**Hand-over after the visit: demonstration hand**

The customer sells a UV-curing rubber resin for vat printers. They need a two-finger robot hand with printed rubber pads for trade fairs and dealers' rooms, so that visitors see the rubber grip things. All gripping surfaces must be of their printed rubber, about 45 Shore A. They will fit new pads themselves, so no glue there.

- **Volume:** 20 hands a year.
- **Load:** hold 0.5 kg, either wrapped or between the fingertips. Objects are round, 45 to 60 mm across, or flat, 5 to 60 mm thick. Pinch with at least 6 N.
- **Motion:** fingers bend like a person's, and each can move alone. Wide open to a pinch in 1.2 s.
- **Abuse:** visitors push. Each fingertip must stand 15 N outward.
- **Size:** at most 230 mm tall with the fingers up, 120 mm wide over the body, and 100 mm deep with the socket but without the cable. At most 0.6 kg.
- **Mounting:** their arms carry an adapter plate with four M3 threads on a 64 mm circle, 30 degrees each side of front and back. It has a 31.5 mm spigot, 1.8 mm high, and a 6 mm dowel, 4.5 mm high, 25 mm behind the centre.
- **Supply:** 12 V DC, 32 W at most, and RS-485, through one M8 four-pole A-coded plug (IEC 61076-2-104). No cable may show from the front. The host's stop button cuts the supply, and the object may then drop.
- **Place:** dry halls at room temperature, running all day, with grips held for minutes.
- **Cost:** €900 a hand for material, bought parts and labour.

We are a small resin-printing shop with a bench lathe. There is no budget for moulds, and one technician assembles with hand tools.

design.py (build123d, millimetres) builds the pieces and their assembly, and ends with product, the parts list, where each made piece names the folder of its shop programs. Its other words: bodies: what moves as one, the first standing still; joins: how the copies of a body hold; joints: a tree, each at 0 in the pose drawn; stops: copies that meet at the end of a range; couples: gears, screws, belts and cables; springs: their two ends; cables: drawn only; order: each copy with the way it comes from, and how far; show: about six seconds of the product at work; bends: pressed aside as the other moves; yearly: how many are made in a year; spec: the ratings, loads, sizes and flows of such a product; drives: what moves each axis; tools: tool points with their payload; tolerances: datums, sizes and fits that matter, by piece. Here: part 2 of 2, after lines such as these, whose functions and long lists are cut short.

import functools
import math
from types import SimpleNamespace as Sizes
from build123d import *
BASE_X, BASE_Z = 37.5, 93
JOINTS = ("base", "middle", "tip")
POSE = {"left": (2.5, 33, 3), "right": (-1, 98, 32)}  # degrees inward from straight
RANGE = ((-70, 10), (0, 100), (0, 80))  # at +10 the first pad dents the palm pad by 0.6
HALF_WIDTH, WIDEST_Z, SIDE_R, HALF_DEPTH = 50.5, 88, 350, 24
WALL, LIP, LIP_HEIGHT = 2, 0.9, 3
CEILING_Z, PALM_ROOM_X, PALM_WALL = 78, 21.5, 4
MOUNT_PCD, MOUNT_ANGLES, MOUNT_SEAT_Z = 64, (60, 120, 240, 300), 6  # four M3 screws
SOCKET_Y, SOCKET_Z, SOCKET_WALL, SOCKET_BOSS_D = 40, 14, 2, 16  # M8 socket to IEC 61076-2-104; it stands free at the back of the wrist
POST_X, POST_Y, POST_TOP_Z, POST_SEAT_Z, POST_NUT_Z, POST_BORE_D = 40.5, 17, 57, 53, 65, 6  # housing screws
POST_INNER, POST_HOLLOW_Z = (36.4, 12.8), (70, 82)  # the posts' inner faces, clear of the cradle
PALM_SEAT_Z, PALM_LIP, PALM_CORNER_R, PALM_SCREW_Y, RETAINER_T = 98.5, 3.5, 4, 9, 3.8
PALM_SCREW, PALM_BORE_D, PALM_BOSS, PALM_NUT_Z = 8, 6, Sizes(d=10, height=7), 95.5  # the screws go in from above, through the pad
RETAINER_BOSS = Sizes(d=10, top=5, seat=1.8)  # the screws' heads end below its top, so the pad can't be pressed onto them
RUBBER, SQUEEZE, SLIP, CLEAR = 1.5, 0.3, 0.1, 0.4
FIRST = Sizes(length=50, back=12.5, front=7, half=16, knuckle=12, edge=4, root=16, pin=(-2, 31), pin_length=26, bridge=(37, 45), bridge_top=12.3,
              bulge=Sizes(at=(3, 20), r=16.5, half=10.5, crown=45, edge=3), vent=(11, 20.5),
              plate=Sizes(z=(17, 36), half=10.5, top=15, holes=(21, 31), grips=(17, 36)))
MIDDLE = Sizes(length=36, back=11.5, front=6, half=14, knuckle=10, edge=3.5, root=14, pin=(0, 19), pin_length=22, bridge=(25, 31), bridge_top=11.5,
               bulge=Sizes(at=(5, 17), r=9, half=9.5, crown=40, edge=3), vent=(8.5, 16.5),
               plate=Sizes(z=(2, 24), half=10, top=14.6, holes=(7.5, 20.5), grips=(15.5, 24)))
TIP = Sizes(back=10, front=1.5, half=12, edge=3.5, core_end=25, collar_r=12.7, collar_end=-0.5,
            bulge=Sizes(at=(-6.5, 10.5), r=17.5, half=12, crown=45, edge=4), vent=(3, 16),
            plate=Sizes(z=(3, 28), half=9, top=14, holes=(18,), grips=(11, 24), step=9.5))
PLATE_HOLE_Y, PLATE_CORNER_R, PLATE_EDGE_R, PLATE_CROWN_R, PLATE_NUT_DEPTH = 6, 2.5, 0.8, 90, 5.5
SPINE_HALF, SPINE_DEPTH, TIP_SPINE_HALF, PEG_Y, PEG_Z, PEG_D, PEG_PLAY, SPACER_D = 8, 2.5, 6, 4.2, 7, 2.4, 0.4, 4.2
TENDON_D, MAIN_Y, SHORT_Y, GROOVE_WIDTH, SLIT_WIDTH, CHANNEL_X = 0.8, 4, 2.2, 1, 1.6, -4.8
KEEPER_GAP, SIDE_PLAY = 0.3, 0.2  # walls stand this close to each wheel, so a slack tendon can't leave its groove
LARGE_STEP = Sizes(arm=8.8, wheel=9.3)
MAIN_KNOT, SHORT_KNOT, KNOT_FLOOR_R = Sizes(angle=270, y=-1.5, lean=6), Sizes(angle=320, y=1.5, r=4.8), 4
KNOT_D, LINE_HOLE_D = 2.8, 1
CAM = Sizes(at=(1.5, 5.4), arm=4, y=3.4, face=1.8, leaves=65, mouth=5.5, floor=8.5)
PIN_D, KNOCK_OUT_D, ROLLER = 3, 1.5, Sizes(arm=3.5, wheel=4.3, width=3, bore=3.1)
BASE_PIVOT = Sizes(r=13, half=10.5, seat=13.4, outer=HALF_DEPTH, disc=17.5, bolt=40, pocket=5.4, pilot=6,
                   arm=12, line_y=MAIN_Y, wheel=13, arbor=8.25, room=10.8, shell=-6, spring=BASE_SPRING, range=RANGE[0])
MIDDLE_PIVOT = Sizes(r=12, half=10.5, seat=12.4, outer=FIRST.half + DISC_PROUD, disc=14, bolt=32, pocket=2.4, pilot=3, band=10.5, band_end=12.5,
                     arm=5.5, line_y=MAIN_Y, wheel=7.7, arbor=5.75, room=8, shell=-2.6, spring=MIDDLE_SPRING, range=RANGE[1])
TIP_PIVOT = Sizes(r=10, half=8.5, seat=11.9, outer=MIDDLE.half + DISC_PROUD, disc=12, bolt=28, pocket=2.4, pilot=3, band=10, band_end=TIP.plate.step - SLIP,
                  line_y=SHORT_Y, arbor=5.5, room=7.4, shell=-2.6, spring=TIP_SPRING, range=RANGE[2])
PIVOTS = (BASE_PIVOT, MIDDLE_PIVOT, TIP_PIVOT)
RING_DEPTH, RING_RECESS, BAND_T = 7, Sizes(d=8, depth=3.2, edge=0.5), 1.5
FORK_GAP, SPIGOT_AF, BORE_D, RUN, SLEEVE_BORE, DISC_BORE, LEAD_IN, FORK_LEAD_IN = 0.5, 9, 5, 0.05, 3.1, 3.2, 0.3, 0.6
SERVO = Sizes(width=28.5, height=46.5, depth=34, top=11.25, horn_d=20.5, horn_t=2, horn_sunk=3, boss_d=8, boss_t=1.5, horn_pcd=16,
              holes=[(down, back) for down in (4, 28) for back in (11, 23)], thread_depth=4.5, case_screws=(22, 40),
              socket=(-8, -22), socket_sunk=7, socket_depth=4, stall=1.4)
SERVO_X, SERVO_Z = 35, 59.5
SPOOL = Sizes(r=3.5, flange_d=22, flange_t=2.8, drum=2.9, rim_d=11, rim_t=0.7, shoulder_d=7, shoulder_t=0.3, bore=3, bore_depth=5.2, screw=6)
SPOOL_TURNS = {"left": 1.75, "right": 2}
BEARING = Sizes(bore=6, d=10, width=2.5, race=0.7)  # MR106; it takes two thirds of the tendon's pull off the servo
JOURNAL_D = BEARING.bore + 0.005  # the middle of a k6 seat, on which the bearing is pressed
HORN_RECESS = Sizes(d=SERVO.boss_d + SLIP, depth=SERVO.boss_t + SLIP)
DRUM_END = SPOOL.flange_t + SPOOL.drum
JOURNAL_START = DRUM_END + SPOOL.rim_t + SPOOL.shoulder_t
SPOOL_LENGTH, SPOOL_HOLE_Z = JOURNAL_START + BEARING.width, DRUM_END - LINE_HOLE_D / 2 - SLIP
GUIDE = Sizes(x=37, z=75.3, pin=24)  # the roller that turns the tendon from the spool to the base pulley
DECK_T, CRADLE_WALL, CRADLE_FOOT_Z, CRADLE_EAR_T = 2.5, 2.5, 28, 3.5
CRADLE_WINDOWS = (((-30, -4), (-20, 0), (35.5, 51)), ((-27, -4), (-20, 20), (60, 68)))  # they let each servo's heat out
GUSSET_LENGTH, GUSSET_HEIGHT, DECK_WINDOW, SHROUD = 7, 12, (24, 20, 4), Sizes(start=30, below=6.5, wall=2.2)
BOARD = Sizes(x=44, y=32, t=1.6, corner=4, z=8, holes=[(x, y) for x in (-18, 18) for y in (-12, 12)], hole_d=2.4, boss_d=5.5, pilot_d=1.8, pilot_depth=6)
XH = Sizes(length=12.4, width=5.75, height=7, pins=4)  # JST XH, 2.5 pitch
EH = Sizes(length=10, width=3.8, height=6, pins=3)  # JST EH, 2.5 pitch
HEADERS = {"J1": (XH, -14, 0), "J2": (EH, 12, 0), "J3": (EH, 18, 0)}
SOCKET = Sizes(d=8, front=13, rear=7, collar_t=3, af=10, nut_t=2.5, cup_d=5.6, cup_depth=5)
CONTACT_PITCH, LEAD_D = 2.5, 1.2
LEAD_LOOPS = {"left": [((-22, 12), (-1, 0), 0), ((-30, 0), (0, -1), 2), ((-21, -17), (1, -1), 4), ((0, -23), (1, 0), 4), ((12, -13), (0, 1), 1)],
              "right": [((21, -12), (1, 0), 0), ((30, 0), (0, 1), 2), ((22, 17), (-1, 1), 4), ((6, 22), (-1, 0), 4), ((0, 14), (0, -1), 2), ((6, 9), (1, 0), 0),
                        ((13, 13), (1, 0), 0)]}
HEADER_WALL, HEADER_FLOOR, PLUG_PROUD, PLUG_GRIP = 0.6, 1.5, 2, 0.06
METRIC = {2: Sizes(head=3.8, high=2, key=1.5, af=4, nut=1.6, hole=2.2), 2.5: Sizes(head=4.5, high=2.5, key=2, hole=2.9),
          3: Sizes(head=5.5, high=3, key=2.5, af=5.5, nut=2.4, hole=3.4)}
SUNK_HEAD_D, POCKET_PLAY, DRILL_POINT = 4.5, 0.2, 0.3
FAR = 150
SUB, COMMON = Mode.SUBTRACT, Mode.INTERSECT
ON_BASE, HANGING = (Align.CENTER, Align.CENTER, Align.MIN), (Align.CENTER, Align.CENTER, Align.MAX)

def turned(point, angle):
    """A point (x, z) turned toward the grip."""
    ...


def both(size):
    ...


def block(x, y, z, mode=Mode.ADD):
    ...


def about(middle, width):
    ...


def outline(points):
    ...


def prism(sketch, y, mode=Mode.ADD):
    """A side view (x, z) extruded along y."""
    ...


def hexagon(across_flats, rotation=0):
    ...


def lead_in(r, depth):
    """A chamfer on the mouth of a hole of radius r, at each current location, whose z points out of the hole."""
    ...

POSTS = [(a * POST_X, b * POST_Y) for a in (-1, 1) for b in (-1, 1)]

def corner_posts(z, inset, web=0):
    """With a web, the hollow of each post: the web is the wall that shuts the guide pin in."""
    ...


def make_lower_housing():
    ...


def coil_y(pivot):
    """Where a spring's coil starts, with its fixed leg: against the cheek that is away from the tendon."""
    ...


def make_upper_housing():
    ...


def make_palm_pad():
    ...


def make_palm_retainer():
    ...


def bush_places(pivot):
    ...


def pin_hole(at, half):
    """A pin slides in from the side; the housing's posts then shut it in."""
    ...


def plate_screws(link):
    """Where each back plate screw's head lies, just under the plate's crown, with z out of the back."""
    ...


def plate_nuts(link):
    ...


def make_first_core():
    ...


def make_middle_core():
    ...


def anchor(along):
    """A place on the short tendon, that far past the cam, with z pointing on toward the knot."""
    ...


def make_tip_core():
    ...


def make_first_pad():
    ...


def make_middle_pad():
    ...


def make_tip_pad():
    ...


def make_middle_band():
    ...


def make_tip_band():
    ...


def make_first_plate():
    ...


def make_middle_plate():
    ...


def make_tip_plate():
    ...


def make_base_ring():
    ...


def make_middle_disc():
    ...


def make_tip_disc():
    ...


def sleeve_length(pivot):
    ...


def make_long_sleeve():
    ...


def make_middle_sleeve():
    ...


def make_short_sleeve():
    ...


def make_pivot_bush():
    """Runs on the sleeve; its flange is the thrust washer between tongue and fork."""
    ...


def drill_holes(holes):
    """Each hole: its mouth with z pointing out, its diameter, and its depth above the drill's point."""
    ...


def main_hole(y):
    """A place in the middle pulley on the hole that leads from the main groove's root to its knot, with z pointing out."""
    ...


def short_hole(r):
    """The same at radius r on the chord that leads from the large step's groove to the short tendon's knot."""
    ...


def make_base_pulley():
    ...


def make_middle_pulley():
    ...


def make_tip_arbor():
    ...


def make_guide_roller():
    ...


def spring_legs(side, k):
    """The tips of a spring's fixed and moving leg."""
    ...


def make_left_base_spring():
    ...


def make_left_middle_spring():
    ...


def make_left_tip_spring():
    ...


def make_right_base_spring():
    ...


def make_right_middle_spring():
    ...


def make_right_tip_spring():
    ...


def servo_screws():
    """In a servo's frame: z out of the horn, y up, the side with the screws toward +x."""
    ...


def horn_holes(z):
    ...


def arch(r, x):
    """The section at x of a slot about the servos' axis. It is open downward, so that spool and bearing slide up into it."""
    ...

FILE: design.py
def cradle_end(roof, ear_z):
    """It shrouds the left spool, seats its bearing against the tendon's pull and carries the guide roller."""
    face, half, top = SERVO_X + SERVO.horn_t, POST_INNER[1] - CLEAR, CEILING_Z - KEEPER_GAP
    drum, seat, end = face + SPOOL.flange_t + KEEPER_GAP, face + JOURNAL_START, face + SPOOL_LENGTH
    with BuildPart() as part:
        block((-end, -SHROUD.start), both(half), (SERVO_Z - SHROUD.below, top))
        for way in (-1, 1):
            block((-end, -drum - SHROUD.wall), (way * (SPOOL.rim_d / 2 + KEEPER_GAP + SHROUD.wall), way * half), (0, top), SUB)
        block((-end, -POST_INNER[0]), both(POST_INNER[1]), ear_z)  # a web to each ear takes the bearing's load straight to the housing
        block((-SERVO_X, 0), both(half), (0, roof), SUB)
        for r, x in ((SPOOL.flange_d / 2 + KEEPER_GAP, drum), (SPOOL.rim_d / 2 + KEEPER_GAP, seat)):
            extrude(arch(r, -x), amount=x - SERVO_X, mode=SUB)
        # The bearing lies against the crown of its seat, and has play at the sides
        extrude(Pos(0, 0, -SLIP) * arch(BEARING.d / 2 + SLIP, -end), amount=end - SERVO_X, mode=SUB)
    return part.part


def make_cradle():
    half, roof = SERVO.width / 2 + CRADLE_WALL, SERVO_Z + SERVO.top + SIDE_PLAY
    ear_z, ear_x = (POST_TOP_Z, POST_TOP_Z + CRADLE_EAR_T), POST_INNER[0] + 1
    gusset = [*[(SERVO_X - GUSSET_LENGTH, z) for z in ear_z], (SERVO_X, POST_TOP_Z + GUSSET_HEIGHT), (SERVO_X, ear_z[1]), *[(ear_x, z) for z in ear_z[::-1]]]
    reach = ROLLER.wheel + KEEPER_GAP
    with BuildPart() as bay:
        block((-SERVO_X, 0), (-SERVO.width / 2, SERVO.width / 2 + 0.3), (0, roof))
        block((-FAR, -4), (0, FAR), (0, SERVO_Z - SHROUD.below))
        for x, y, z in CRADLE_WINDOWS:
            block(x, y, z)
        with Locations([SERVOS["left"] * screw for screw in servo_screws()]):
            Cylinder(METRIC[2.5].hole / 2, 10)
        block(about(-GUIDE.x, 2 * reach), about(MAIN_Y, ROLLER.width + 2 * SIDE_PLAY), (GUIDE.z - reach - 2, FAR))
        block((-GUIDE.x - reach, -GUIDE.x), (SPOOL.r - SLIT_WIDTH / 2, MAIN_Y + SLIT_WIDTH / 2), (SERVO_Z, FAR))
    with BuildPart() as part:
        block(both(SERVO_X), both(half), (CRADLE_FOOT_Z, roof + DECK_T))
        fillet(part.edges().filter_by(Axis.X).group_by(Axis.Z)[-1], 2)
        for way in (-1, 1):
            for end in (-1, 1):
                prism(outline([(end * x, z) for x, z in gusset]), (way * (half - 2), way * (HALF_DEPTH - WALL - 0.3)))
        with Locations(list(HALVES.values())):
            add(cradle_end(roof, ear_z))
            add(bay.part, mode=SUB)
        add(corner_posts(ear_z, WALL + 0.3))
        with Locations([(x, y, ear_z[1]) for x, y in POSTS]):
            Hole(METRIC[3].hole / 2, 5)
        for x in both(GUIDE.x):
            pin_hole((x, GUIDE.z), POST_INNER[1] - CLEAR)
        with BuildSketch(Plane.XY.offset(roof)):
            with Locations([(x, 0) for x in both(SHROUD.start / 2)]):
                RectangleRounded(*DECK_WINDOW)
        extrude(amount=DECK_T, mode=SUB)
    return part.part


def spool_steps():
    """The diameter of each step of the spool and where it ends, from the horn outward."""
    return [(SPOOL.flange_d, SPOOL.flange_t), (2 * SPOOL.r - TENDON_D, DRUM_END), (SPOOL.rim_d, DRUM_END + SPOOL.rim_t),
            (SPOOL.shoulder_d, JOURNAL_START), (JOURNAL_D, SPOOL_LENGTH)]


def spool_line_hole():
    root = SPOOL.r - TENDON_D / 2
    return Pos(0, -root, SPOOL_HOLE_Z) * Rot(90, 0, 0), LINE_HOLE_D, root - 0.5


def make_spool():
    """After its dead turn the tendon enters the journal's bore, and is knotted there."""
    with BuildPart() as part:
        start = 0
        for d, stop in spool_steps():
            with Locations((0, 0, start)):
                Cylinder(d / 2, stop - start, align=ON_BASE)
            start = stop
        chamfer(part.edges().group_by(Axis.Z)[0] + part.edges().group_by(Axis.Z)[-1], LEAD_IN)
        Cylinder(HORN_RECESS.d / 2, HORN_RECESS.depth, align=ON_BASE, mode=SUB)
        with Locations(Rot(180, 0, 0)):
            lead_in(HORN_RECESS.d / 2, LEAD_IN)
        with Locations(horn_holes(SPOOL.flange_t)):
            CounterSinkHole(METRIC[2].hole / 2, SUNK_HEAD_D / 2, SPOOL.flange_t, 90)
        drill_holes([(Pos(0, 0, SPOOL_LENGTH), SPOOL.bore, SPOOL.bore_depth), spool_line_hole()])
    return part.part


def bearing_ring(inside, outside):
    with BuildPart() as part:
        Cylinder(outside / 2, BEARING.width, align=ON_BASE)
        Hole(inside / 2)
    return part.part


def make_inner_ring():
    return bearing_ring(BEARING.bore, BEARING.bore + 2 * BEARING.race)


def make_outer_ring():
    return bearing_ring(BEARING.bore + 2 * (BEARING.race + RUN), BEARING.d)


def make_servo():
    with BuildPart() as part:
        block(both(SERVO.width / 2), (SERVO.top - SERVO.height, SERVO.top), (-SERVO.depth, 0))
        chamfer(part.edges().filter_by(Axis.Z), 2)
        Cylinder(SERVO.horn_d / 2 + 0.05, SERVO.horn_sunk, align=HANGING, mode=SUB)
        with Locations((0, SERVO.top - SERVO.height / 2, 0)):
            with GridLocations(*SERVO.case_screws, 2, 2):  # the case's own screws
                Cylinder(1.8, 1.5, align=HANGING, mode=SUB)
        with Locations(servo_screws()):
            Cylinder(1.25, SERVO.thread_depth, align=HANGING, mode=SUB)
        x, y = SERVO.socket
        block((x - 6, x + 6), (SERVO.top - SERVO.height, y + 3), (-SERVO.depth, SERVO.socket_sunk - SERVO.depth), SUB)
        plug_room(EH, SERVO_SOCKET, SERVO.socket_depth)
    return part.part


def make_servo_horn():
    with BuildPart() as part:
        with Locations((0, 0, -SERVO.horn_sunk)):
            Cylinder(SERVO.horn_d / 2, SERVO.horn_sunk + SERVO.horn_t, align=ON_BASE)
        Cylinder(SERVO.boss_d / 2, SERVO.horn_t + SERVO.boss_t, align=ON_BASE)
        with Locations(horn_holes(SERVO.horn_t)):
            Cylinder(1, SERVO.thread_depth, align=HANGING, mode=SUB)
    return part.part


# ---- Electrics

def make_interface_board():
    with BuildPart() as part:
        with BuildSketch():
            RectangleRounded(BOARD.x, BOARD.y, BOARD.corner)
            with Locations(BOARD.holes):
                Circle(BOARD.hole_d / 2, mode=SUB)
        extrude(amount=BOARD.t)
    return part.part


def plug_section(kind, grip=0):
    """The plug's body and the rib that keys it."""
    length, width = kind.length - 2 * HEADER_WALL + grip, kind.width - 2 * HEADER_WALL
    with BuildSketch() as sketch:
        Rectangle(width, length)
        with Locations((width / 2, length / 4)):
            Rectangle(HEADER_WALL, 1.2, align=(Align.MIN, Align.CENTER))
    return sketch.sketch


def plug_room(kind, place, depth):
    extrude(place * plug_section(kind), amount=depth, mode=SUB)


def header(kind):
    with BuildPart() as part:
        Box(kind.width, kind.length, kind.height, align=ON_BASE)
        plug_room(kind, Pos(0, 0, HEADER_FLOOR), kind.height)
    return part.part


def plug_height(kind):
    return kind.height - HEADER_FLOOR + PLUG_PROUD


def plug(kind):
    with BuildPart() as part:
        extrude(plug_section(kind, PLUG_GRIP), amount=plug_height(kind))
        with Locations((0, 0, plug_height(kind))):
            with GridLocations(0, CONTACT_PITCH, 1, kind.pins):
                Box(1.6, 1.8, 2, align=HANGING, mode=SUB)
    return part.part


def make_supply_header():
    return header(XH)


def make_servo_header():
    return header(EH)


def make_supply_plug():
    return plug(XH)


def make_servo_plug():
    return plug(EH)


def make_socket():
    """It goes in from inside, as far as its hexagon collar."""
    with BuildPart() as part:
        extrude(hexagon(SOCKET.af), amount=-SOCKET.collar_t)
        Cylinder(SOCKET.d / 2, SOCKET.front, align=ON_BASE)
        Cylinder(SOCKET.d / 2, SOCKET.rear, align=HANGING)
        chamfer(part.edges().group_by(Axis.Z)[-1], 0.5)
        with Locations((0, 0, SOCKET.front - SOCKET.cup_depth)):
            Cylinder(SOCKET.cup_d / 2, SOCKET.cup_depth, align=ON_BASE, mode=SUB)
            with Locations((-1.7, -0.5), (1.7, -0.5), (-1.1, 1.45), (1.1, 1.45)):
                Cylinder(0.5, SOCKET.cup_depth - 1, align=ON_BASE)
    return part.part


def make_socket_nut():
    with BuildPart() as part:
        extrude(hexagon(SOCKET.af), amount=SOCKET.nut_t)
        Hole(SOCKET.d / 2)
    return part.part


# ---- Standard parts

def cap_screw(thread, length):
    size = METRIC[thread]
    with BuildPart() as part:
        Cylinder(size.head / 2, size.high, align=ON_BASE)
        Cylinder(thread / 2, length, align=HANGING)
        chamfer(part.edges().group_by(Axis.Z)[0] + part.edges().group_by(Axis.Z)[-1], thread / 10)
        extrude(Pos(0, 0, size.high) * hexagon(size.key), amount=-size.high * 0.55, mode=SUB)
    return part.part


def sunk_screw(length):
    with BuildPart() as part:
        Cone(1, SUNK_HEAD_D / 2, SUNK_HEAD_D / 2 - 1, align=HANGING)
        Cylinder(1, length, align=HANGING)
        extrude(hexagon(1.3), amount=-0.9, mode=SUB)
    return part.part


def make_board_screw():
    with BuildPart() as part:
        Cylinder(2.1, 1.8, align=ON_BASE)
        fillet(part.edges().group_by(Axis.Z)[-1], 0.7)
        Cylinder(1.1, 4.7, align=HANGING)
        with Locations((0, 0, -4.7)):
            Cone(0.2, 1.1, 1.8, align=HANGING)
        with Locations((0, 0, 1.8), Location((0, 0, 1.8), 90)):
            Box(2.2, 0.5, 2, mode=SUB)
    return part.part


def nut(thread):
    size = METRIC[thread]
    with BuildPart() as part:
        Cylinder(size.af * 0.6, size.nut, align=ON_BASE)
        chamfer(part.edges().filter_by(GeomType.CIRCLE), size.af * 0.09)
        extrude(hexagon(size.af), amount=size.nut, mode=COMMON)
        Hole(thread / 2)
    return part.part


def dowel(length):
    with BuildPart() as part:
        Cylinder(PIN_D / 2, length, align=ON_BASE)
        chamfer(part.edges().filter_by(GeomType.CIRCLE), LEAD_IN)
    return part.part


# ---- Places. The right finger and its drive are the left ones turned half round.

HALVES = {"left": Location(), "right": Rot(0, 0, 180)}
SHOULDERS = {side: half * Pos(-BASE_X, 0, BASE_Z) for side, half in HALVES.items()}
SERVOS = {side: half * Location(Plane((-SERVO_X, 0, SERVO_Z), x_dir=(0, -1, 0), z_dir=(-1, 0, 0))) for side, half in HALVES.items()}
SPOOLS = {side: servo * Pos(0, 0, SERVO.horn_t) * Rot(0, 0, 360 * SPOOL_TURNS[side] - 90) for side, servo in SERVOS.items()}
GUIDES = {side: half * Pos(-GUIDE.x, 0, GUIDE.z) for side, half in HALVES.items()}
MOUNTS = [Rot(0, 0, angle) * Pos(MOUNT_PCD / 2, 0, MOUNT_SEAT_Z) for angle in MOUNT_ANGLES]
POST_NUTS = [Pos(x, y, POST_NUT_Z) * Rot(0, 0, 180 * (x > 0)) for x, y in POSTS]
PALM_NUTS = [Pos(0, y, PALM_NUT_Z) * Rot(180, 0, 0) for y in both(PALM_SCREW_Y)]
SOCKET_PLACE = Pos(0, SOCKET_Y - SOCKET_WALL, SOCKET_Z) * Rot(-90, 0, 0)
SERVO_SOCKET = Location(Plane((*SERVO.socket, SERVO.socket_sunk + SERVO.socket_depth - SERVO.depth), x_dir=(0, 1, 0), z_dir=(0, 0, -1)))
PEGS = [Pos(-TIP.back - BAND_T, y, PEG_Z) * Rot(0, -90, 0) for y in both(PEG_Y)]
SPACERS = [Pos(-MIDDLE_PIVOT.r, y, MIDDLE.plate.holes[0]) * Rot(0, -90, 0) for y in both(PLATE_HOLE_Y)]
ALONG_Y = Rot(-90, 0, 0)


def chain(side):
    """For each joint of a finger: the frame of its fork, and that of the phalanx that turns in it."""
    forks, links = [SHOULDERS[side]], []
    for angle, length in zip(POSE[side], (FIRST.length, MIDDLE.length, 0)):
        links.append(forks[-1] * Rot(0, angle, 0))
        forks.append(links[-1] * Pos(0, 0, length))
    return forks[:3], links


FORKS, LINKS = ({side: chain(side)[i] for side in POSE} for i in (0, 1))
AXES = [(side, k) for side in POSE for k in range(3)]
PHALANGES = (FIRST, MIDDLE, TIP)
PINS = {"First pin": 0, "Middle pin": 1}


def tip_arm(angle):
    """The short tendon's lever about the tip's pivot, on its run from behind the middle roller to the cam."""
    x, z = turned(CAM.at, angle)
    across, along = x - MIDDLE.pin[0], z + MIDDLE.length - MIDDLE.pin[1]
    heading = math.atan2(across, along) + math.asin((ROLLER.arm + CAM.arm) / math.hypot(across, along))
    return x * math.cos(heading) - z * math.sin(heading) + CAM.arm


def step_turn(angle):
    """Degrees that the middle pulley turns on its phalanx while the tip bends to that angle."""
    return sum(tip_arm(degree + 0.5) for degree in range(angle)) / LARGE_STEP.arm


def links(k):
    return [LINKS[side][k] for side in POSE]


def face_of(side, k, way):
    """The outer face of a pivot, with z pointing out; way -1 is the front."""
    way = way if side == "left" else -way
    return FORKS[side][k] * Location(Plane((0, way * PIVOTS[k].outer, 0), x_dir=(0, 0, 1), z_dir=(0, way, 0)))


def faces_of(k):
    return [face_of(side, k, way) for side in POSE for way in (-1, 1)]


def seat_of(side, k, way):
    return face_of(side, k, way) * Pos(0, 0, -PIVOTS[k].pocket)


def on_pivot(frame, length):
    return frame * Pos(0, -length / 2, 0) * ALONG_Y


def spring_place(side, k):
    return FORKS[side][k] * Rot(0, -PIVOTS[k].spring.slant, 0) * Location(Plane((0, coil_y(PIVOTS[k]), 0), x_dir=(-1, 0, 0), z_dir=(0, 1, 0)))


def step_frame(side):
    """The frame of a middle pulley, which has turned on with the tip."""
    return LINKS[side][1] * Rot(0, step_turn(POSE[side][2]), 0)


def roller_places(side):
    """In the cradle, and on the pins of the first and the middle phalanx."""
    first, middle, _ = LINKS[side]
    return [GUIDES[side] * Pos(0, MAIN_Y, 0), first * Pos(FIRST.pin[0], MAIN_Y, FIRST.pin[1]), middle * Pos(MIDDLE.pin[0], SHORT_Y, MIDDLE.pin[1])]


def pins(name):
    k = PINS[name]
    (x, z), length = PHALANGES[k].pin, PHALANGES[k].pin_length
    pin = dowel(length)
    return [on_pivot(frame * Pos(x, 0, z), length) * pin for frame in links(k)]


def header_place(name):
    return Pos(*HEADERS[name][1:], BOARD.z + BOARD.t)


def copies(piece, places):
    return [place * piece for place in places]


if __name__ == "__main__":
    m2_nut, m3_nut = nut(2), nut(3)
    assembly = Compound(children=[
        Location() * make_lower_housing(),  # Lower housing-1
        Location() * make_upper_housing(),  # Upper housing-1
        Pos(0, 0, PALM_SEAT_Z) * make_palm_pad(),  # Palm pad-1
        Pos(0, 0, PALM_SEAT_Z) * make_palm_retainer(),  # Palm retainer-1
        *copies(m3_nut, PALM_NUTS),  # Palm nut
        *copies(cap_screw(3, PALM_SCREW), [Pos(0, y, PALM_SEAT_Z + RETAINER_BOSS.seat) for y in both(PALM_SCREW_Y)]),  # Palm screw
        *copies(m3_nut, POST_NUTS),  # Housing nut
        *copies(cap_screw(3, 16), [Pos(x, y, POST_SEAT_Z) * Rot(180, 0, 0) for x, y in POSTS]),  # Housing screw
        *copies(make_first_core(), links(0)),  # First core
        *copies(make_middle_core(), links(1)),  # Middle core
        *copies(make_tip_core(), links(2)),  # Tip core
        *copies(make_first_pad(), links(0)),  # First pad
        *copies(make_middle_pad(), links(1)),  # Middle pad
        *copies(make_tip_pad(), links(2)),  # Tip pad
        *copies(make_middle_band(), links(1)),  # Middle band
        *copies(make_tip_band(), links(2)),  # Tip band
        *copies(make_first_plate(), links(0)),  # First plate
        *copies(make_middle_plate(), links(1)),  # Middle plate
        *copies(make_tip_plate(), links(2)),  # Tip plate
        *copies(sunk_screw(8), [LINKS[s][k] * p for s, k in AXES for p in plate_screws(PHALANGES[k])]),  # Plate screw
        *copies(m2_nut, [LINKS[s][k] * p for s, k in AXES for p in plate_nuts(PHALANGES[k])]),  # Plate nut
        *pins("First pin"),  # First pin
        *pins("Middle pin"),  # Middle pin
        *copies(make_base_ring(), faces_of(0)),  # Base ring
        *copies(make_middle_disc(), faces_of(1)),  # Middle disc
        *copies(make_tip_disc(), faces_of(2)),  # Tip disc
        *copies(cap_screw(3, BASE_PIVOT.bolt), [seat_of(side, 0, 1) for side in POSE]),  # Base bolt
        *copies(cap_screw(3, MIDDLE_PIVOT.bolt), [seat_of(side, 1, 1) for side in POSE]),  # Middle bolt
        *copies(cap_screw(3, TIP_PIVOT.bolt), [seat_of(side, 2, 1) for side in POSE]),  # Tip bolt
        *copies(m3_nut, [seat_of(s, k, -1) for s, k in AXES]),  # Pivot nut
        *copies(make_long_sleeve(), [on_pivot(FORKS[side][0], sleeve_length(BASE_PIVOT)) for side in POSE]),  # Long sleeve
        *copies(make_middle_sleeve(), [on_pivot(FORKS[side][1], sleeve_length(MIDDLE_PIVOT)) for side in POSE]),  # Middle sleeve
        *copies(make_short_sleeve(), [on_pivot(FORKS[side][2], sleeve_length(TIP_PIVOT)) for side in POSE]),  # Short sleeve
        *copies(make_base_pulley(), [frame * ALONG_Y for frame in links(0)]),  # Base pulley
        *copies(make_middle_pulley(), [step_frame(side) * ALONG_Y for side in POSE]),  # Middle pulley
        *copies(make_tip_arbor(), [frame * ALONG_Y for frame in links(2)]),  # Tip arbor
        *copies(make_guide_roller(), [place * ALONG_Y for side in POSE for place in roller_places(side)]),  # Guide roller
        *copies(make_pivot_bush(), [LINKS[s][k] * place for s, k in AXES for place in bush_places(PIVOTS[k])]),  # Pivot bush
        spring_place("left", 0) * make_left_base_spring(),  # Left base spring-1
        spring_place("left", 1) * make_left_middle_spring(),  # Left middle spring-1
        spring_place("left", 2) * make_left_tip_spring(),  # Left tip spring-1
        spring_place("right", 0) * make_right_base_spring(),  # Right base spring-1
        spring_place("right", 1) * make_right_middle_spring(),  # Right middle spring-1
        spring_place("right", 2) * make_right_tip_spring(),  # Right tip spring-1
        Location() * make_cradle(),  # Cradle-1
        *copies(dowel(GUIDE.pin), [on_pivot(frame, GUIDE.pin) for frame in GUIDES.values()]),  # Guide pin
        *copies(make_servo(), SERVOS.values()),  # Servo
        *copies(make_servo_horn(), SERVOS.values()),  # Servo horn
        *copies(cap_screw(2.5, 6), [s * p * Pos(0, 0, CRADLE_WALL) for s in SERVOS.values() for p in servo_screws()]),  # Servo screw
        *copies(make_spool(), SPOOLS.values()),  # Spool
        *copies(sunk_screw(SPOOL.screw), [s * p for s in SPOOLS.values() for p in horn_holes(SPOOL.flange_t)]),  # Spool screw
        *copies(make_inner_ring(), [s * Pos(0, 0, JOURNAL_START) for s in SPOOLS.values()]),  # Inner ring
        *copies(make_outer_ring(), [s * Pos(0, 0, JOURNAL_START) for s in SPOOLS.values()]),  # Outer ring
        Pos(0, 0, BOARD.z) * make_interface_board(),  # Interface board-1
        *copies(make_board_screw(), [Pos(x, y, BOARD.z + BOARD.t) for x, y in BOARD.holes]),  # Board screw
        header_place("J1") * make_supply_header(),  # Supply header-1
        *copies(make_servo_header(), [header_place(name) for name in ("J2", "J3")]),  # Servo header
        header_place("J1") * Pos(0, 0, HEADER_FLOOR) * make_supply_plug(),  # Supply plug-1
        *copies(make_servo_plug(), [*[header_place(name) * Pos(0, 0, HEADER_FLOOR) for name in ("J2", "J3")], *[s * SERVO_SOCKET for s in SERVOS.values()]]),  # Servo plug
        SOCKET_PLACE * make_socket(),  # Socket-1
        SOCKET_PLACE * Pos(0, 0, SOCKET_WALL) * make_socket_nut(),  # Socket nut-1
    ])


# ---- The product

def point(frame, *local):
    return [round(v, 3) for v in (frame * Pos(*local)).position]


def way(frame, *local):
    return [round(v, 4) for v in ((frame * Pos(*local)).position - frame.position).normalized()]


HUBS, SLEEVES = ("Base pulley", "Middle pulley", "Tip arbor"), ("Long sleeve", "Middle sleeve", "Short sleeve")


def named(piece, *numbers):
    return [f"{piece}-{n}" for n in numbers]


def parts_of(side, k):
    """The copies of one phalanx and of the pivot that it turns on."""
    f, name = list(POSE).index(side), ("First", "Middle", "Tip")[k]
    one, axis, screws = f + 1, 3 * f + k, range(9 * f + 4 * k + 1, 9 * f + min(4 * k + 4, 9) + 1)
    return Sizes(
        core=f"{name} core-{one}", pad=f"{name} pad-{one}", plate=f"{name} plate-{one}", band=named(f"{name} band", one) if k else [],
        screws=named("Plate screw", *screws), nuts=named("Plate nut", *screws), rollers=named("Guide roller", axis + 2) if k < 2 else [],
        pins=[f"{pin}-{one}" for pin, link in PINS.items() if link == k], bushes=named("Pivot bush", 2 * axis + 1, 2 * axis + 2),
        pulley=f"{HUBS[k]}-{one}", sleeve=f"{SLEEVES[k]}-{one}",
        spring=f"{side.title()} {JOINTS[k]} spring-1", discs=named(("Base ring", "Middle disc", "Tip disc")[k], 2 * f + 1, 2 * f + 2),
        bolt=f"{JOINTS[k].title()} bolt-{one}", nut=f"Pivot nut-{axis + 1}")


def drive_of(side):
    f = list(POSE).index(side)
    four = range(4 * f + 1, 4 * f + 5)
    return Sizes(servo=f"Servo-{f + 1}", horn=f"Servo horn-{f + 1}", spool=f"Spool-{f + 1}", plug=f"Servo plug-{f + 3}",
                 inner=f"Inner ring-{f + 1}", outer=f"Outer ring-{f + 1}", roller=f"Guide roller-{3 * f + 1}", pin=f"Guide pin-{f + 1}",
                 spool_screws=named("Spool screw", *four), servo_screws=named("Servo screw", *four))


def body_name(side, k):
    return "housing" if k < 0 else f"{side} {('first', 'middle', 'tip')[k]} phalanx"


def body_copies(side, k):
    own = parts_of(side, k)
    names = [own.core, own.pad, own.plate, *own.band, *own.screws, *own.nuts, *own.rollers, *own.pins, *own.bushes, own.spring]
    if k != 1:
        names.append(own.pulley)
    if k < 2:
        fork = parts_of(side, k + 1)
        names += [fork.sleeve, *fork.discs, fork.bolt, fork.nut]
    return names


def runs(side, y, rounds):
    """The ends of a tendon's straight runs. rounds: the body that its run leaves in, frame, centre and radius, negative where it passes behind."""
    shoulder, through = SHOULDERS[side], []
    circles = [(body, (shoulder.inverse() * frame * Pos(x, 0, z)).position, r) for body, frame, (x, z), r in rounds]
    for (body, a, ra), (_, b, rb) in zip(circles, circles[1:]):
        heading = math.atan2(b.X - a.X, b.Z - a.Z) - math.asin((ra - rb) / (b - a).length)
        for centre, r in ((a, ra), (b, rb)):
            through.append([body, point(shoulder, centre.X + r * math.cos(heading), y, centre.Z - r * math.sin(heading)),
                            way(shoulder, math.sin(heading), 0, math.cos(heading))])
    return through


def on_wheel(body, frame, r, y, angle):
    """A point of a tendon on a wheel, that many degrees from the grip side toward the fingertip."""
    at = frame * Rot(0, -angle, 0)
    return [body, point(at, r, y, 0), way(at, 0, 0, 1)]


def main_tendon(side):
    """From its knot round the spool, over the guide roller, before the base pulley and behind the first roller, to its knot in the middle pulley."""
    first, middle, _ = LINKS[side]
    spool, step, wrap = SPOOLS[side], step_frame(side), round(360 * SPOOL_TURNS[side])
    through = [[f"{side} spool", point(spool, 0, -r, SPOOL_HOLE_Z), way(spool, 0, -1, 0)] for r in (SPOOL.bore / 2, SPOOL.r - TENDON_D / 2)]
    for angle in range(45, wrap + 1, 45):
        at = spool * Rot(0, 0, -angle) * Pos(0, -SPOOL.r, SPOOL_HOLE_Z - TENDON_D * angle / 360)
        through.append([f"{side} spool" if angle < 90 else "housing", point(at, 0, 0, 0), way(at, -1, 0, 0)])
    through.append(["housing", point(GUIDES[side], -ROLLER.arm, MAIN_Y, 0), UP])
    through += runs(side, MAIN_Y, [("housing", GUIDES[side], (0, 0), -ROLLER.arm), (body_name(side, 0), first, (0, 0), BASE_PIVOT.arm),
                                   (body_name(side, 0), first, FIRST.pin, -ROLLER.arm), (None, middle, (0, 0), MIDDLE_PIVOT.arm)])
    through.append(on_wheel(body_name(side, 1), middle, MIDDLE_PIVOT.arm, MAIN_Y, 70))
    through += [on_wheel(f"{side} step pulley", step, MIDDLE_PIVOT.arm, MAIN_Y, MAIN_KNOT.angle - short) for short in (140, 100, 60, 20)]
    holes = [step * ALONG_Y * main_hole(y) for y in (MAIN_Y - GROOVE_WIDTH, MAIN_KNOT.y)]
    through += [[f"{side} step pulley", point(at, 0, 0, 0), way(at, 0, 0, -1)] for at in holes]
    return {"d": TENDON_D, "finish": "dark grey plastic", "through": through}

def short_tendon(side):
    """From its knot in the middle pulley over the large step, behind the middle roller and over the tip's cam to its other knot."""
    _, middle, tip = LINKS[side]
    step, cam, tip_body = step_frame(side), tip * Pos(CAM.at[0], 0, CAM.at[1]), body_name(side, 2)
    holes = [step * ALONG_Y * short_hole(r) for r in (SHORT_KNOT.r, LARGE_STEP.arm - TENDON_D)]
    through = [[f"{side} step pulley", point(at, 0, 0, 0), way(at, 0, 0, 1)] for at in holes]
    through.append(on_wheel(f"{side} step pulley", step, LARGE_STEP.arm, SHORT_Y, SHORT_KNOT.angle + 65))
    rounds = [(body_name(side, 1), middle, (0, 0), LARGE_STEP.arm), (body_name(side, 1), middle, MIDDLE.pin, -ROLLER.arm), (None, cam, (0, 0), CAM.arm)]
    through += [*runs(side, SHORT_Y, rounds)[:-1], [tip_body, *runs(side, CAM.y, rounds)[-1][1:]]]
    through += [[tip_body, point(tip * anchor(along), 0, 0, 0), way(tip * anchor(along), 0, 0, 1)] for along in (0, CAM.floor + KNOT_D / 2)]
    return {"d": TENDON_D, "finish": "dark grey plastic", "through": through}


def plug_top(name):
    return point(header_place(name), 0, 0, HEADER_FLOOR + plug_height(HEADERS[name][0]))


def servo_wire(side, name, pin, colour):
    """One of a servo's three wires: out of its back, down between the servos, and in a service loop round the board to its header."""
    x, _, z = plug_top(name)
    start = SERVOS[side] * SERVO_SOCKET * Pos(0, 0, plug_height(EH))
    y, out = start.position.Y, math.copysign(1, start.position.Y)
    beside, contact = (1 - pin) * LEAD_D, (1 - pin) * CONTACT_PITCH
    above, loop_z = out * beside, 20.5
    path = [(point(Pos(0, contact, 0) * start, 0, 0, 0), way(start, 0, 0, 1)),
            ([0, y + beside, start.position.Z - 5.5], DOWN), ([0, y + beside, loop_z + 5], DOWN), ([-5 * out, y + beside, loop_z], [-out, 0, 0]),
            *[([at_x, at_y, loop_z - drop + above], [*heading, 0]) for (at_x, at_y), heading, drop in LEAD_LOOPS[side]],
            ([x, contact - 4.5 * out, z + 4.2 + above / 2], [0, out, 0]), ([x, contact, z], DOWN)]
    return {"d": LEAD_D, "finish": f"{colour} plastic", "through": [["housing", *p] for p in path]}


def supply_wire(pin, colour):
    x, _, z = plug_top("J1")
    y, beside = (1.5 - pin) * CONTACT_PITCH, (1.5 - pin) * LEAD_D
    return {"d": LEAD_D, "finish": f"{colour} plastic", "through": [
        ["housing", point(SOCKET_PLACE, -beside, 0, -SOCKET.rear), [0, -1, 0]], ["housing", [-3.5 - beside, 19, SOCKET_Z + 2], [-0.3, -1, 0.2]],
        ["housing", [-5 - beside, 8 + beside, SOCKET_Z + 3], [0, -1, 0.2]], ["housing", [x + 4.5, y, z + 4.2], [-1, 0, 0]], ["housing", [x, y, z], DOWN]]}


def put(names, direction, travel):
    return {"put": [names] if isinstance(names, str) else names, "from": direction, "travel": travel}


def phalanx_steps(side, k):
    own, frame = parts_of(side, k), LINKS[side][k]
    steps = [{"put": [own.core]}]
    steps += [put(name, way(frame * place, 1, 0, 0), 15) for name, place in zip(own.nuts, plate_nuts(PHALANGES[k]))]
    steps += [put(name, way(frame, 1, 0, 0), 20) for name in own.rollers]
    steps += [{"group": f"{side} {JOINTS[k]} idler", "steps": [{"put": [own.pulley]}, put(own.spring, way(frame, 0, -1, 0), 12)]},
              put(f"@{side} {JOINTS[k]} idler", way(frame, 1, 0, 0), 35)]
    steps += [put(name, way(frame, 0, y, 0), 10) for name, y in zip(own.bushes, (-1, 1))]
    steps += [put(name, way(frame, 0, -1, 0), 35) for name in own.pins]
    steps += [put(own.pad, way(frame, 0, 0, 1), 55), *[put(name, way(frame, 0, 0, -1), 30) for name in own.band]]
    return steps + [put(own.plate, way(frame, -1, 0, 0), 10), put(own.screws, way(frame, -1, 0, 0), 15)]


def pivot_steps(side, k, group):
    own = parts_of(side, k)
    lean = -45 if k == 0 else 25 if POSE[side][k] > 60 else 0
    return [put(f"@{group}", way(FORKS[side][k] * Rot(0, lean, 0), 0, 0, 1), 45), put(own.discs[0], [0, -1, 0], 20), put(own.sleeve, [0, 1, 0], 45),
            put(own.discs[1], [0, 1, 0], 20), put(own.nut, [0, -1, 0], 15), put(own.bolt, [0, 1, 0], 50)]


def finger_steps(side):
    return [{"group": f"{side} fingertip", "steps": phalanx_steps(side, 2)},
            {"group": f"{side} outer finger", "steps": phalanx_steps(side, 1) + pivot_steps(side, 2, f"{side} fingertip")},
            {"group": f"{side} finger", "steps": phalanx_steps(side, 0) + pivot_steps(side, 1, f"{side} outer finger")}]


def servo_steps(side):
    own, frame = drive_of(side), SERVOS[side]
    outward = way(frame, 0, 0, 1)
    return [{"group": f"{side} bearing", "steps": [{"put": [own.spool]}, put([own.inner, own.outer], outward, 8)]},
            {"group": f"{side} servo", "steps": [{"put": [own.servo, own.horn]}, put(own.plug, way(frame, 0, 0, -1), 15),
                                                 put(f"@{side} bearing", outward, 10), put(own.spool_screws, outward, 15)]},
            put(f"@{side} servo", DOWN, 55), put(own.servo_screws, way(frame, 1, 0, 0), 12),
            put(own.roller, UP, 10), put(own.pin, way(frame, 1, 0, 0), 30)]


def made(name, material, finish, **more):
    return {name: {"folder": name.lower().replace(" ", "_"), "material": material, "finish": finish, **more}}


def pose(side, base, middle, tip):
    return {f"{side} {joint}": angle - drawn for joint, angle, drawn in zip(JOINTS, (base, middle, tip), POSE[side])}


def finger_joint(side, k):
    joint = {"name": f"{side} {JOINTS[k]}", "type": "hinge", "on": body_name(side, k - 1), "moves": body_name(side, k),
             "at": point(FORKS[side][k], 0, 0, 0), "axis": way(FORKS[side][k], 0, 1, 0), "range": [end - POSE[side][k] for end in RANGE[k]]}
    # The fingers share one plane, so one swings out to make room for the other's travel.
    joint["after"] = {"right base" if (side, k) == ("left", 0) else "left base": -60}
    if k:  # the tendon holds it against its spring and the object
        joint["holds_by"] = "load"
    return joint


def female(d, pitch, places, depth):
    return [{"male": False, "d": d, "pitch": pitch, "from": point(p, 0, 0, 0), "to": point(p, 0, 0, -depth)} for p in places]


UP, DOWN = [0, 0, 1], [0, 0, -1]
WHITE = ("Lower housing", "Upper housing", "Palm retainer", "First core", "Middle core", "Tip core", "First plate", "Middle plate", "Tip plate",
         "Base ring", "Middle disc", "Tip disc", "Cradle")
BLUE = ("Palm pad", "First pad", "Middle pad", "Tip pad", "Middle band", "Tip band")
SERVO_NAME = "bus servo 12 V, 1.4 N m, 57 rpm, 258:1, 12-bit encoder, 28.5 x 46.5 x 34"
BEARING_NAME = f"ball bearing MR106, {BEARING.bore} x {BEARING.d} x {BEARING.width}"
# N m at the spool: a fifth of stall, which the servo holds for good at 0.7 W, and the limit that is set in it; degrees a second
WORKING_TORQUE, TORQUE_LIMIT, BASE_SPEED = 0.3, 0.6, 90
OPEN, UPRIGHT, PINCH, CURLED = (-50, 0, 0), (10, 0, 0), (10, 11.5, 0), (10, 95, 40)
BASE_GAIN = 0.9 * BASE_PIVOT.arm / SPOOL.r  # the guide roller and the base pulley take a tenth of the pull
STEP_RATIO = step_turn(RANGE[2][1]) / RANGE[2][1]  # degrees of the middle pulley, on its phalanx, to a degree of the tip

product = {
    "name": "Two-finger robot hand with printed rubber pads",
    "yearly": 20,
    "pieces": {
        **{n: p for name in WHITE for n, p in made(name, "resin", "#ececea plastic").items()},
        **{n: p for name in BLUE for n, p in made(name, "resin", "#4f9bcb plastic", flexible=True).items()},
        **{n: p for s, k in AXES for n, p in made(f"{s.title()} {JOINTS[k]} spring", "spring steel", "steel", flexible=True).items()},
        **{n: p for name in SLEEVES for n, p in made(name, "brass C360", "brass").items()},
        **{n: p for name in (*HUBS, "Guide roller", "Pivot bush") for n, p in made(name, "acetal (POM)", "white plastic").items()},
        **made("Spool", "aluminium 6061-T6", "aluminium"), **made("Interface board", "FR4", "green plastic"),
        # All threads get a plastic-safe locker. Resin is clamped, so M3 is tightened to 0.12 N m, and M2 and the pivot bolts to 0.06.
        **{name: {"bought": "ISO4032 M3", "finish": "stainless steel"} for name in ("Pivot nut", "Palm nut", "Housing nut")},
        "Plate nut": {"bought": "ISO4032 M2"}, "Guide pin": {"bought": f"ISO2338 {PIN_D}x{GUIDE.pin}"},
        **{f"{joint.title()} bolt": {"bought": f"ISO4762 M3x{pivot.bolt}", "finish": "stainless steel"} for joint, pivot in zip(JOINTS, PIVOTS)},
        **{name: {"bought": f"ISO2338 {PIN_D}x{PHALANGES[k].pin_length}"} for name, k in PINS.items()},
        "Plate screw": {"bought": "ISO10642 M2x8"}, "Palm screw": {"bought": f"ISO4762 M3x{PALM_SCREW}"}, "Housing screw": {"bought": "ISO4762 M3x16"},
        "Servo screw": {"bought": "ISO4762 M2.5x6"}, "Spool screw": {"bought": f"ISO10642 M2x{SPOOL.screw}"}, "Board screw": {"bought": "TAPPING 2.2x6.5"},
        "Servo": {"bought": SERVO_NAME, "finish": "#2e3033 plastic", "material": "PA6-GF30", "grams": 54, "threads": female(2.5, 0.45, servo_screws(), SERVO.thread_depth)},
        "Servo horn": {"bought": SERVO_NAME, "finish": "black plastic", "material": "PA6-GF30", "grams": 3, "threads": female(2, 0.4, horn_holes(SERVO.horn_t), SERVO.thread_depth)},
        **{name: {"bought": BEARING_NAME, "finish": "steel", "material": "bearing steel 100Cr6", "grams": grams} for name, grams in (("Inner ring", 0.2), ("Outer ring", 0.4))},
        "Supply header": {"bought": "JST B4B-XH-A header, 4 poles, 3 A", "finish": "white plastic", "material": "PA6", "grams": 0.4},
        "Supply plug": {"bought": "JST XHP-4 plug, 4 poles, 3 A", "finish": "white plastic", "material": "PA6", "grams": 0.4},
        "Servo header": {"bought": "JST B3B-EH-A header, 3 poles, 3 A", "finish": "white plastic", "material": "PA6", "grams": 0.3},
        "Servo plug": {"bought": "JST EHR-3 plug, 3 poles, 3 A", "finish": "white plastic", "material": "PA6", "grams": 0.3},
        "Socket": {"bought": "M8 rear-mounted panel socket for the 12 V DC supply and RS-485, 4 poles, A-coded, 4 A, with leads", "finish": "nickel", "material": "brass C360", "grams": 5,
                   "threads": [{"male": True, "d": 8, "pitch": 1, "from": [0, 0, 0], "to": [0, 0, SOCKET.front]}]},
        "Socket nut": {"bought": "lock nut M8x1, 10 across flats", "finish": "nickel", "material": "brass C360", "grams": 0.8,
                       "threads": female(8, 1, [Pos(0, 0, SOCKET.nut_t)], SOCKET.nut_t)},
    },
    "bodies": {"housing": ["Lower housing-1"], **{body_name(s, k): body_copies(s, k) for s, k in AXES},
               **{f"{s} step pulley": [parts_of(s, 1).pulley] for s in POSE},
               **{f"{s} spool": [drive_of(s).horn, drive_of(s).spool, drive_of(s).inner, *drive_of(s).spool_screws] for s in POSE}},
    "joins": [*[[drive_of(s).inner, drive_of(s).spool, "press"] for s in POSE],
              *[[pin, parts_of(s, k).core, "glue"] for s, k in AXES for pin in parts_of(s, k).pins],
              *[[nut, "Upper housing-1", "glue"] for nut in named("Palm nut", 1, 2)],  # they stay in their slots while the pad is changed
              *[[h, "Interface board-1", "solder"] for h in ("Supply header-1", *named("Servo header", 1, 2))],
              # The plugs are keyed and hold by their detents and contacts; they pull off by hand
              ["Supply plug-1", "Supply header-1", "press"], *[[f"Servo plug-{n}", f"Servo header-{n}", "press"] for n in (1, 2)],
              *[[drive_of(s).plug, drive_of(s).servo, "press"] for s in POSE]],
    "joints": [*[finger_joint(s, k) for s, k in AXES],
               *[{"name": f"{s} spool", "type": "hinge", "on": "housing", "moves": f"{s} spool", "at": point(SERVOS[s], 0, 0, 0),
                  "axis": way(SERVOS[s], 0, 0, 1)} for s in POSE],
               *[{"name": f"{s} step pulley", "type": "hinge", "on": body_name(s, 1), "moves": f"{s} step pulley", "at": point(FORKS[s][1], 0, 0, 0),
                  "axis": way(FORKS[s][1], 0, 1, 0)} for s in POSE]],
    "bends": [["Palm pad-1", parts_of(s, 0).pad] for s in POSE],
    "stops": [{"joint": f"{s} {JOINTS[k]}", "at": end - POSE[s][k], "between": [parts_of(s, k).core, parts_of(s, k - 1).core if k else "Upper housing-1"]}
              for s, k in AXES for end in RANGE[k]],
    # The main tendon passes the base and the middle joint and ends on the step pulley, so its spool really turns by the sum of their three shares,
    # and the step pulley's ratio is the mean of the cam's
    "couples": [*[{"follows": f"{s} step pulley", "drive": f"{s} tip", "ratio": round(STEP_RATIO, 3), "cable": True} for s in POSE],
                *[{"follows": f"{s} spool", "drive": f"{s} {joint}", "ratio": pivot.arm / SPOOL.r, "cable": True}
                  for s in POSE for joint, pivot in (("step pulley", MIDDLE_PIVOT), ("middle", MIDDLE_PIVOT), ("base", BASE_PIVOT))]],
    # The spool pulls 86 N, of which friction leaves 90% at the base, 80% at the middle joint and 70% at the tip. The base gets 0.93 N m, the middle
    # joint 0.38, and the tip 0.12 straight, 0.21 at 32 degrees and 0.31 at 80; at the servo's limit, twice that.
    # Less the springs, a fingertip pinches with 8 N on parts from 20 thick and with 6.9 N on thinner ones. The tip joint has 57 N mm left when straight,
    # 116 at 32 degrees and 186 at 80, where the payload asks 42. At the limit a tip bent by 28 degrees or more has the 300 N mm for 15 N on its pad;
    # a straighter one lies back on its stop. One servo drives all three joints of a finger, but is listed at the base joint alone
    "drives": [{"joint": f"{s} base", "by": [drive_of(s).servo, drive_of(s).horn], "speed": BASE_SPEED, "brake": False,
                "rated": round(WORKING_TORQUE * BASE_GAIN, 2), "peak": round(TORQUE_LIMIT * BASE_GAIN, 2)} for s in POSE],
    # The two fingers share a payload of 0.5 kg.
    "tools": [{"on": parts_of(s, 2).pad, "at": point(LINKS[s][2], 9, 0, 17), "payload_kg": 0.25} for s in POSE],
    "springs": [{"copy": parts_of(s, k).spring, "from": [body_name(s, k - 1), point(spring_place(s, k), *spring_legs(s, k)[0])],
                 "to": [body_name(s, k), point(spring_place(s, k), *spring_legs(s, k)[1])]} for s, k in AXES],
    # 12 V, 2.6 A with both servos stalled: from the host, whose stop button cuts it, by the socket's brown and blue leads to J1 and the 3 A fuse.
    # 5 V, 0.05 A: from the board's regulator, for its controller, clock and RS-485 transceiver; the white and black leads are the host's line.
    # Left servo: ground, 12 V at 1.3 A and data by three wires from J2. Right servo: the same from J3. Each has its own driver and encoder; there is no brake.
    # The tendons are braided polyethylene line that breaks at 800 N, and at 320 in a knot. A servo pulls 171 N at its limit, and a third or more of that
    # stays in the dead turns before each knot of the main tendon; knots are double, with melted ends. The servos count whole turns:
    # the full travel takes 520 degrees of spool, and they wind on to take up stretch.
    "cables": [*[tendon(side) for side in POSE for tendon in (main_tendon, short_tendon)],
               *[servo_wire(side, name, pin, colour) for side, name in zip(POSE, ("J2", "J3")) for pin, colour in enumerate(("black", "red", "white"))],
               *[supply_wire(pin, colour) for pin, colour in enumerate(("brown", "blue", "white", "black"))]],
    # Both tendons are knotted in the middle pulley before it goes in, and are laid in their slits, from the open front, before the rollers.
    # The short one is threaded on through the tip core and knotted at its back, before the tip plate goes on.
    # Pushing a pulley home spreads its spring's legs, which winds it; the bushes then hold it, and the fixed leg waits on its rest until the fork takes it.
    # The main tendons are knotted in the spools once the drive is in the top, and hold it there. The servo leads are plugged into the board last.
    "order": [
        {"group": "palm", "steps": [{"put": ["Palm retainer-1"]}, put("Palm pad-1", UP, 15)]},
        *finger_steps("left"), *finger_steps("right"),
        {"group": "drive", "steps": [{"put": ["Cradle-1"]}, *servo_steps("left"), *servo_steps("right")]},
        {"group": "top", "steps": [{"put": ["Upper housing-1"]}, put(named("Housing nut", 1, 2), [1, 0, 0], 10), put(named("Housing nut", 3, 4), [-1, 0, 0], 10),
                                   put(named("Palm nut", 1, 2), [1, 0, 0], 10), put("@palm", UP, 15), put(named("Palm screw", 1, 2), UP, 25),
                                   *pivot_steps("left", 0, "left finger"), *pivot_steps("right", 0, "right finger"), put("@drive", DOWN, 30)]},
        {"group": "board", "steps": [{"put": ["Interface board-1"]}, put(["Supply header-1", *named("Servo header", 1, 2)], UP, 10)]},
        {"put": ["Lower housing-1"]}, {"put": ["Socket-1"], "path": [[0, -32, 0], [0, 0, 70]]}, put("Socket nut-1", [0, 1, 0], 15),
        put("@board", UP, 70), put(named("Board screw", 1, 2, 3, 4), UP, 70), put(["Supply plug-1", *named("Servo plug", 1, 2)], UP, 70),
        put("@top", UP, 50), put(named("Housing screw", 1, 2, 3, 4), DOWN, 70)],
    "show": [{"move": pose("left", *OPEN), "seconds": 0.7}, {"move": pose("right", *OPEN), "seconds": 0.9},
             *[{"move": pose("left", *angles) | pose("right", *angles), "seconds": seconds} for angles, seconds in ((UPRIGHT, 0.7), (PINCH, 0.3), (OPEN, 0.7))],
             *[{"move": pose("left", *angles), "seconds": seconds} for angles, seconds in ((UPRIGHT, 0.7), (CURLED, 0.8), (OPEN, 0.8))],
             {"move": pose("right", *POSE["right"]), "seconds": 0.8}, {"move": pose("left", *POSE["left"]), "seconds": 0.6}],
    "tolerances": {"Spool": {"features": [{"at": [JOURNAL_D / 2, 0, JOURNAL_START + BEARING.width / 2], "size": "js6"}]}},
    "spec": {"grams": 440,
             "size": [103, None, 200], "volts": 12, "watts": 32, "mates": [["Lower housing-1", f"PCD {MOUNT_PCD}"]],
             "loads": [{"on": parts_of(s, 2).core, "newtons": 15, "way": way(LINKS[s][2], -1, 0, 0), "at": point(LINKS[s][2], TIP.front, 0, 20)} for s in POSE]},
}
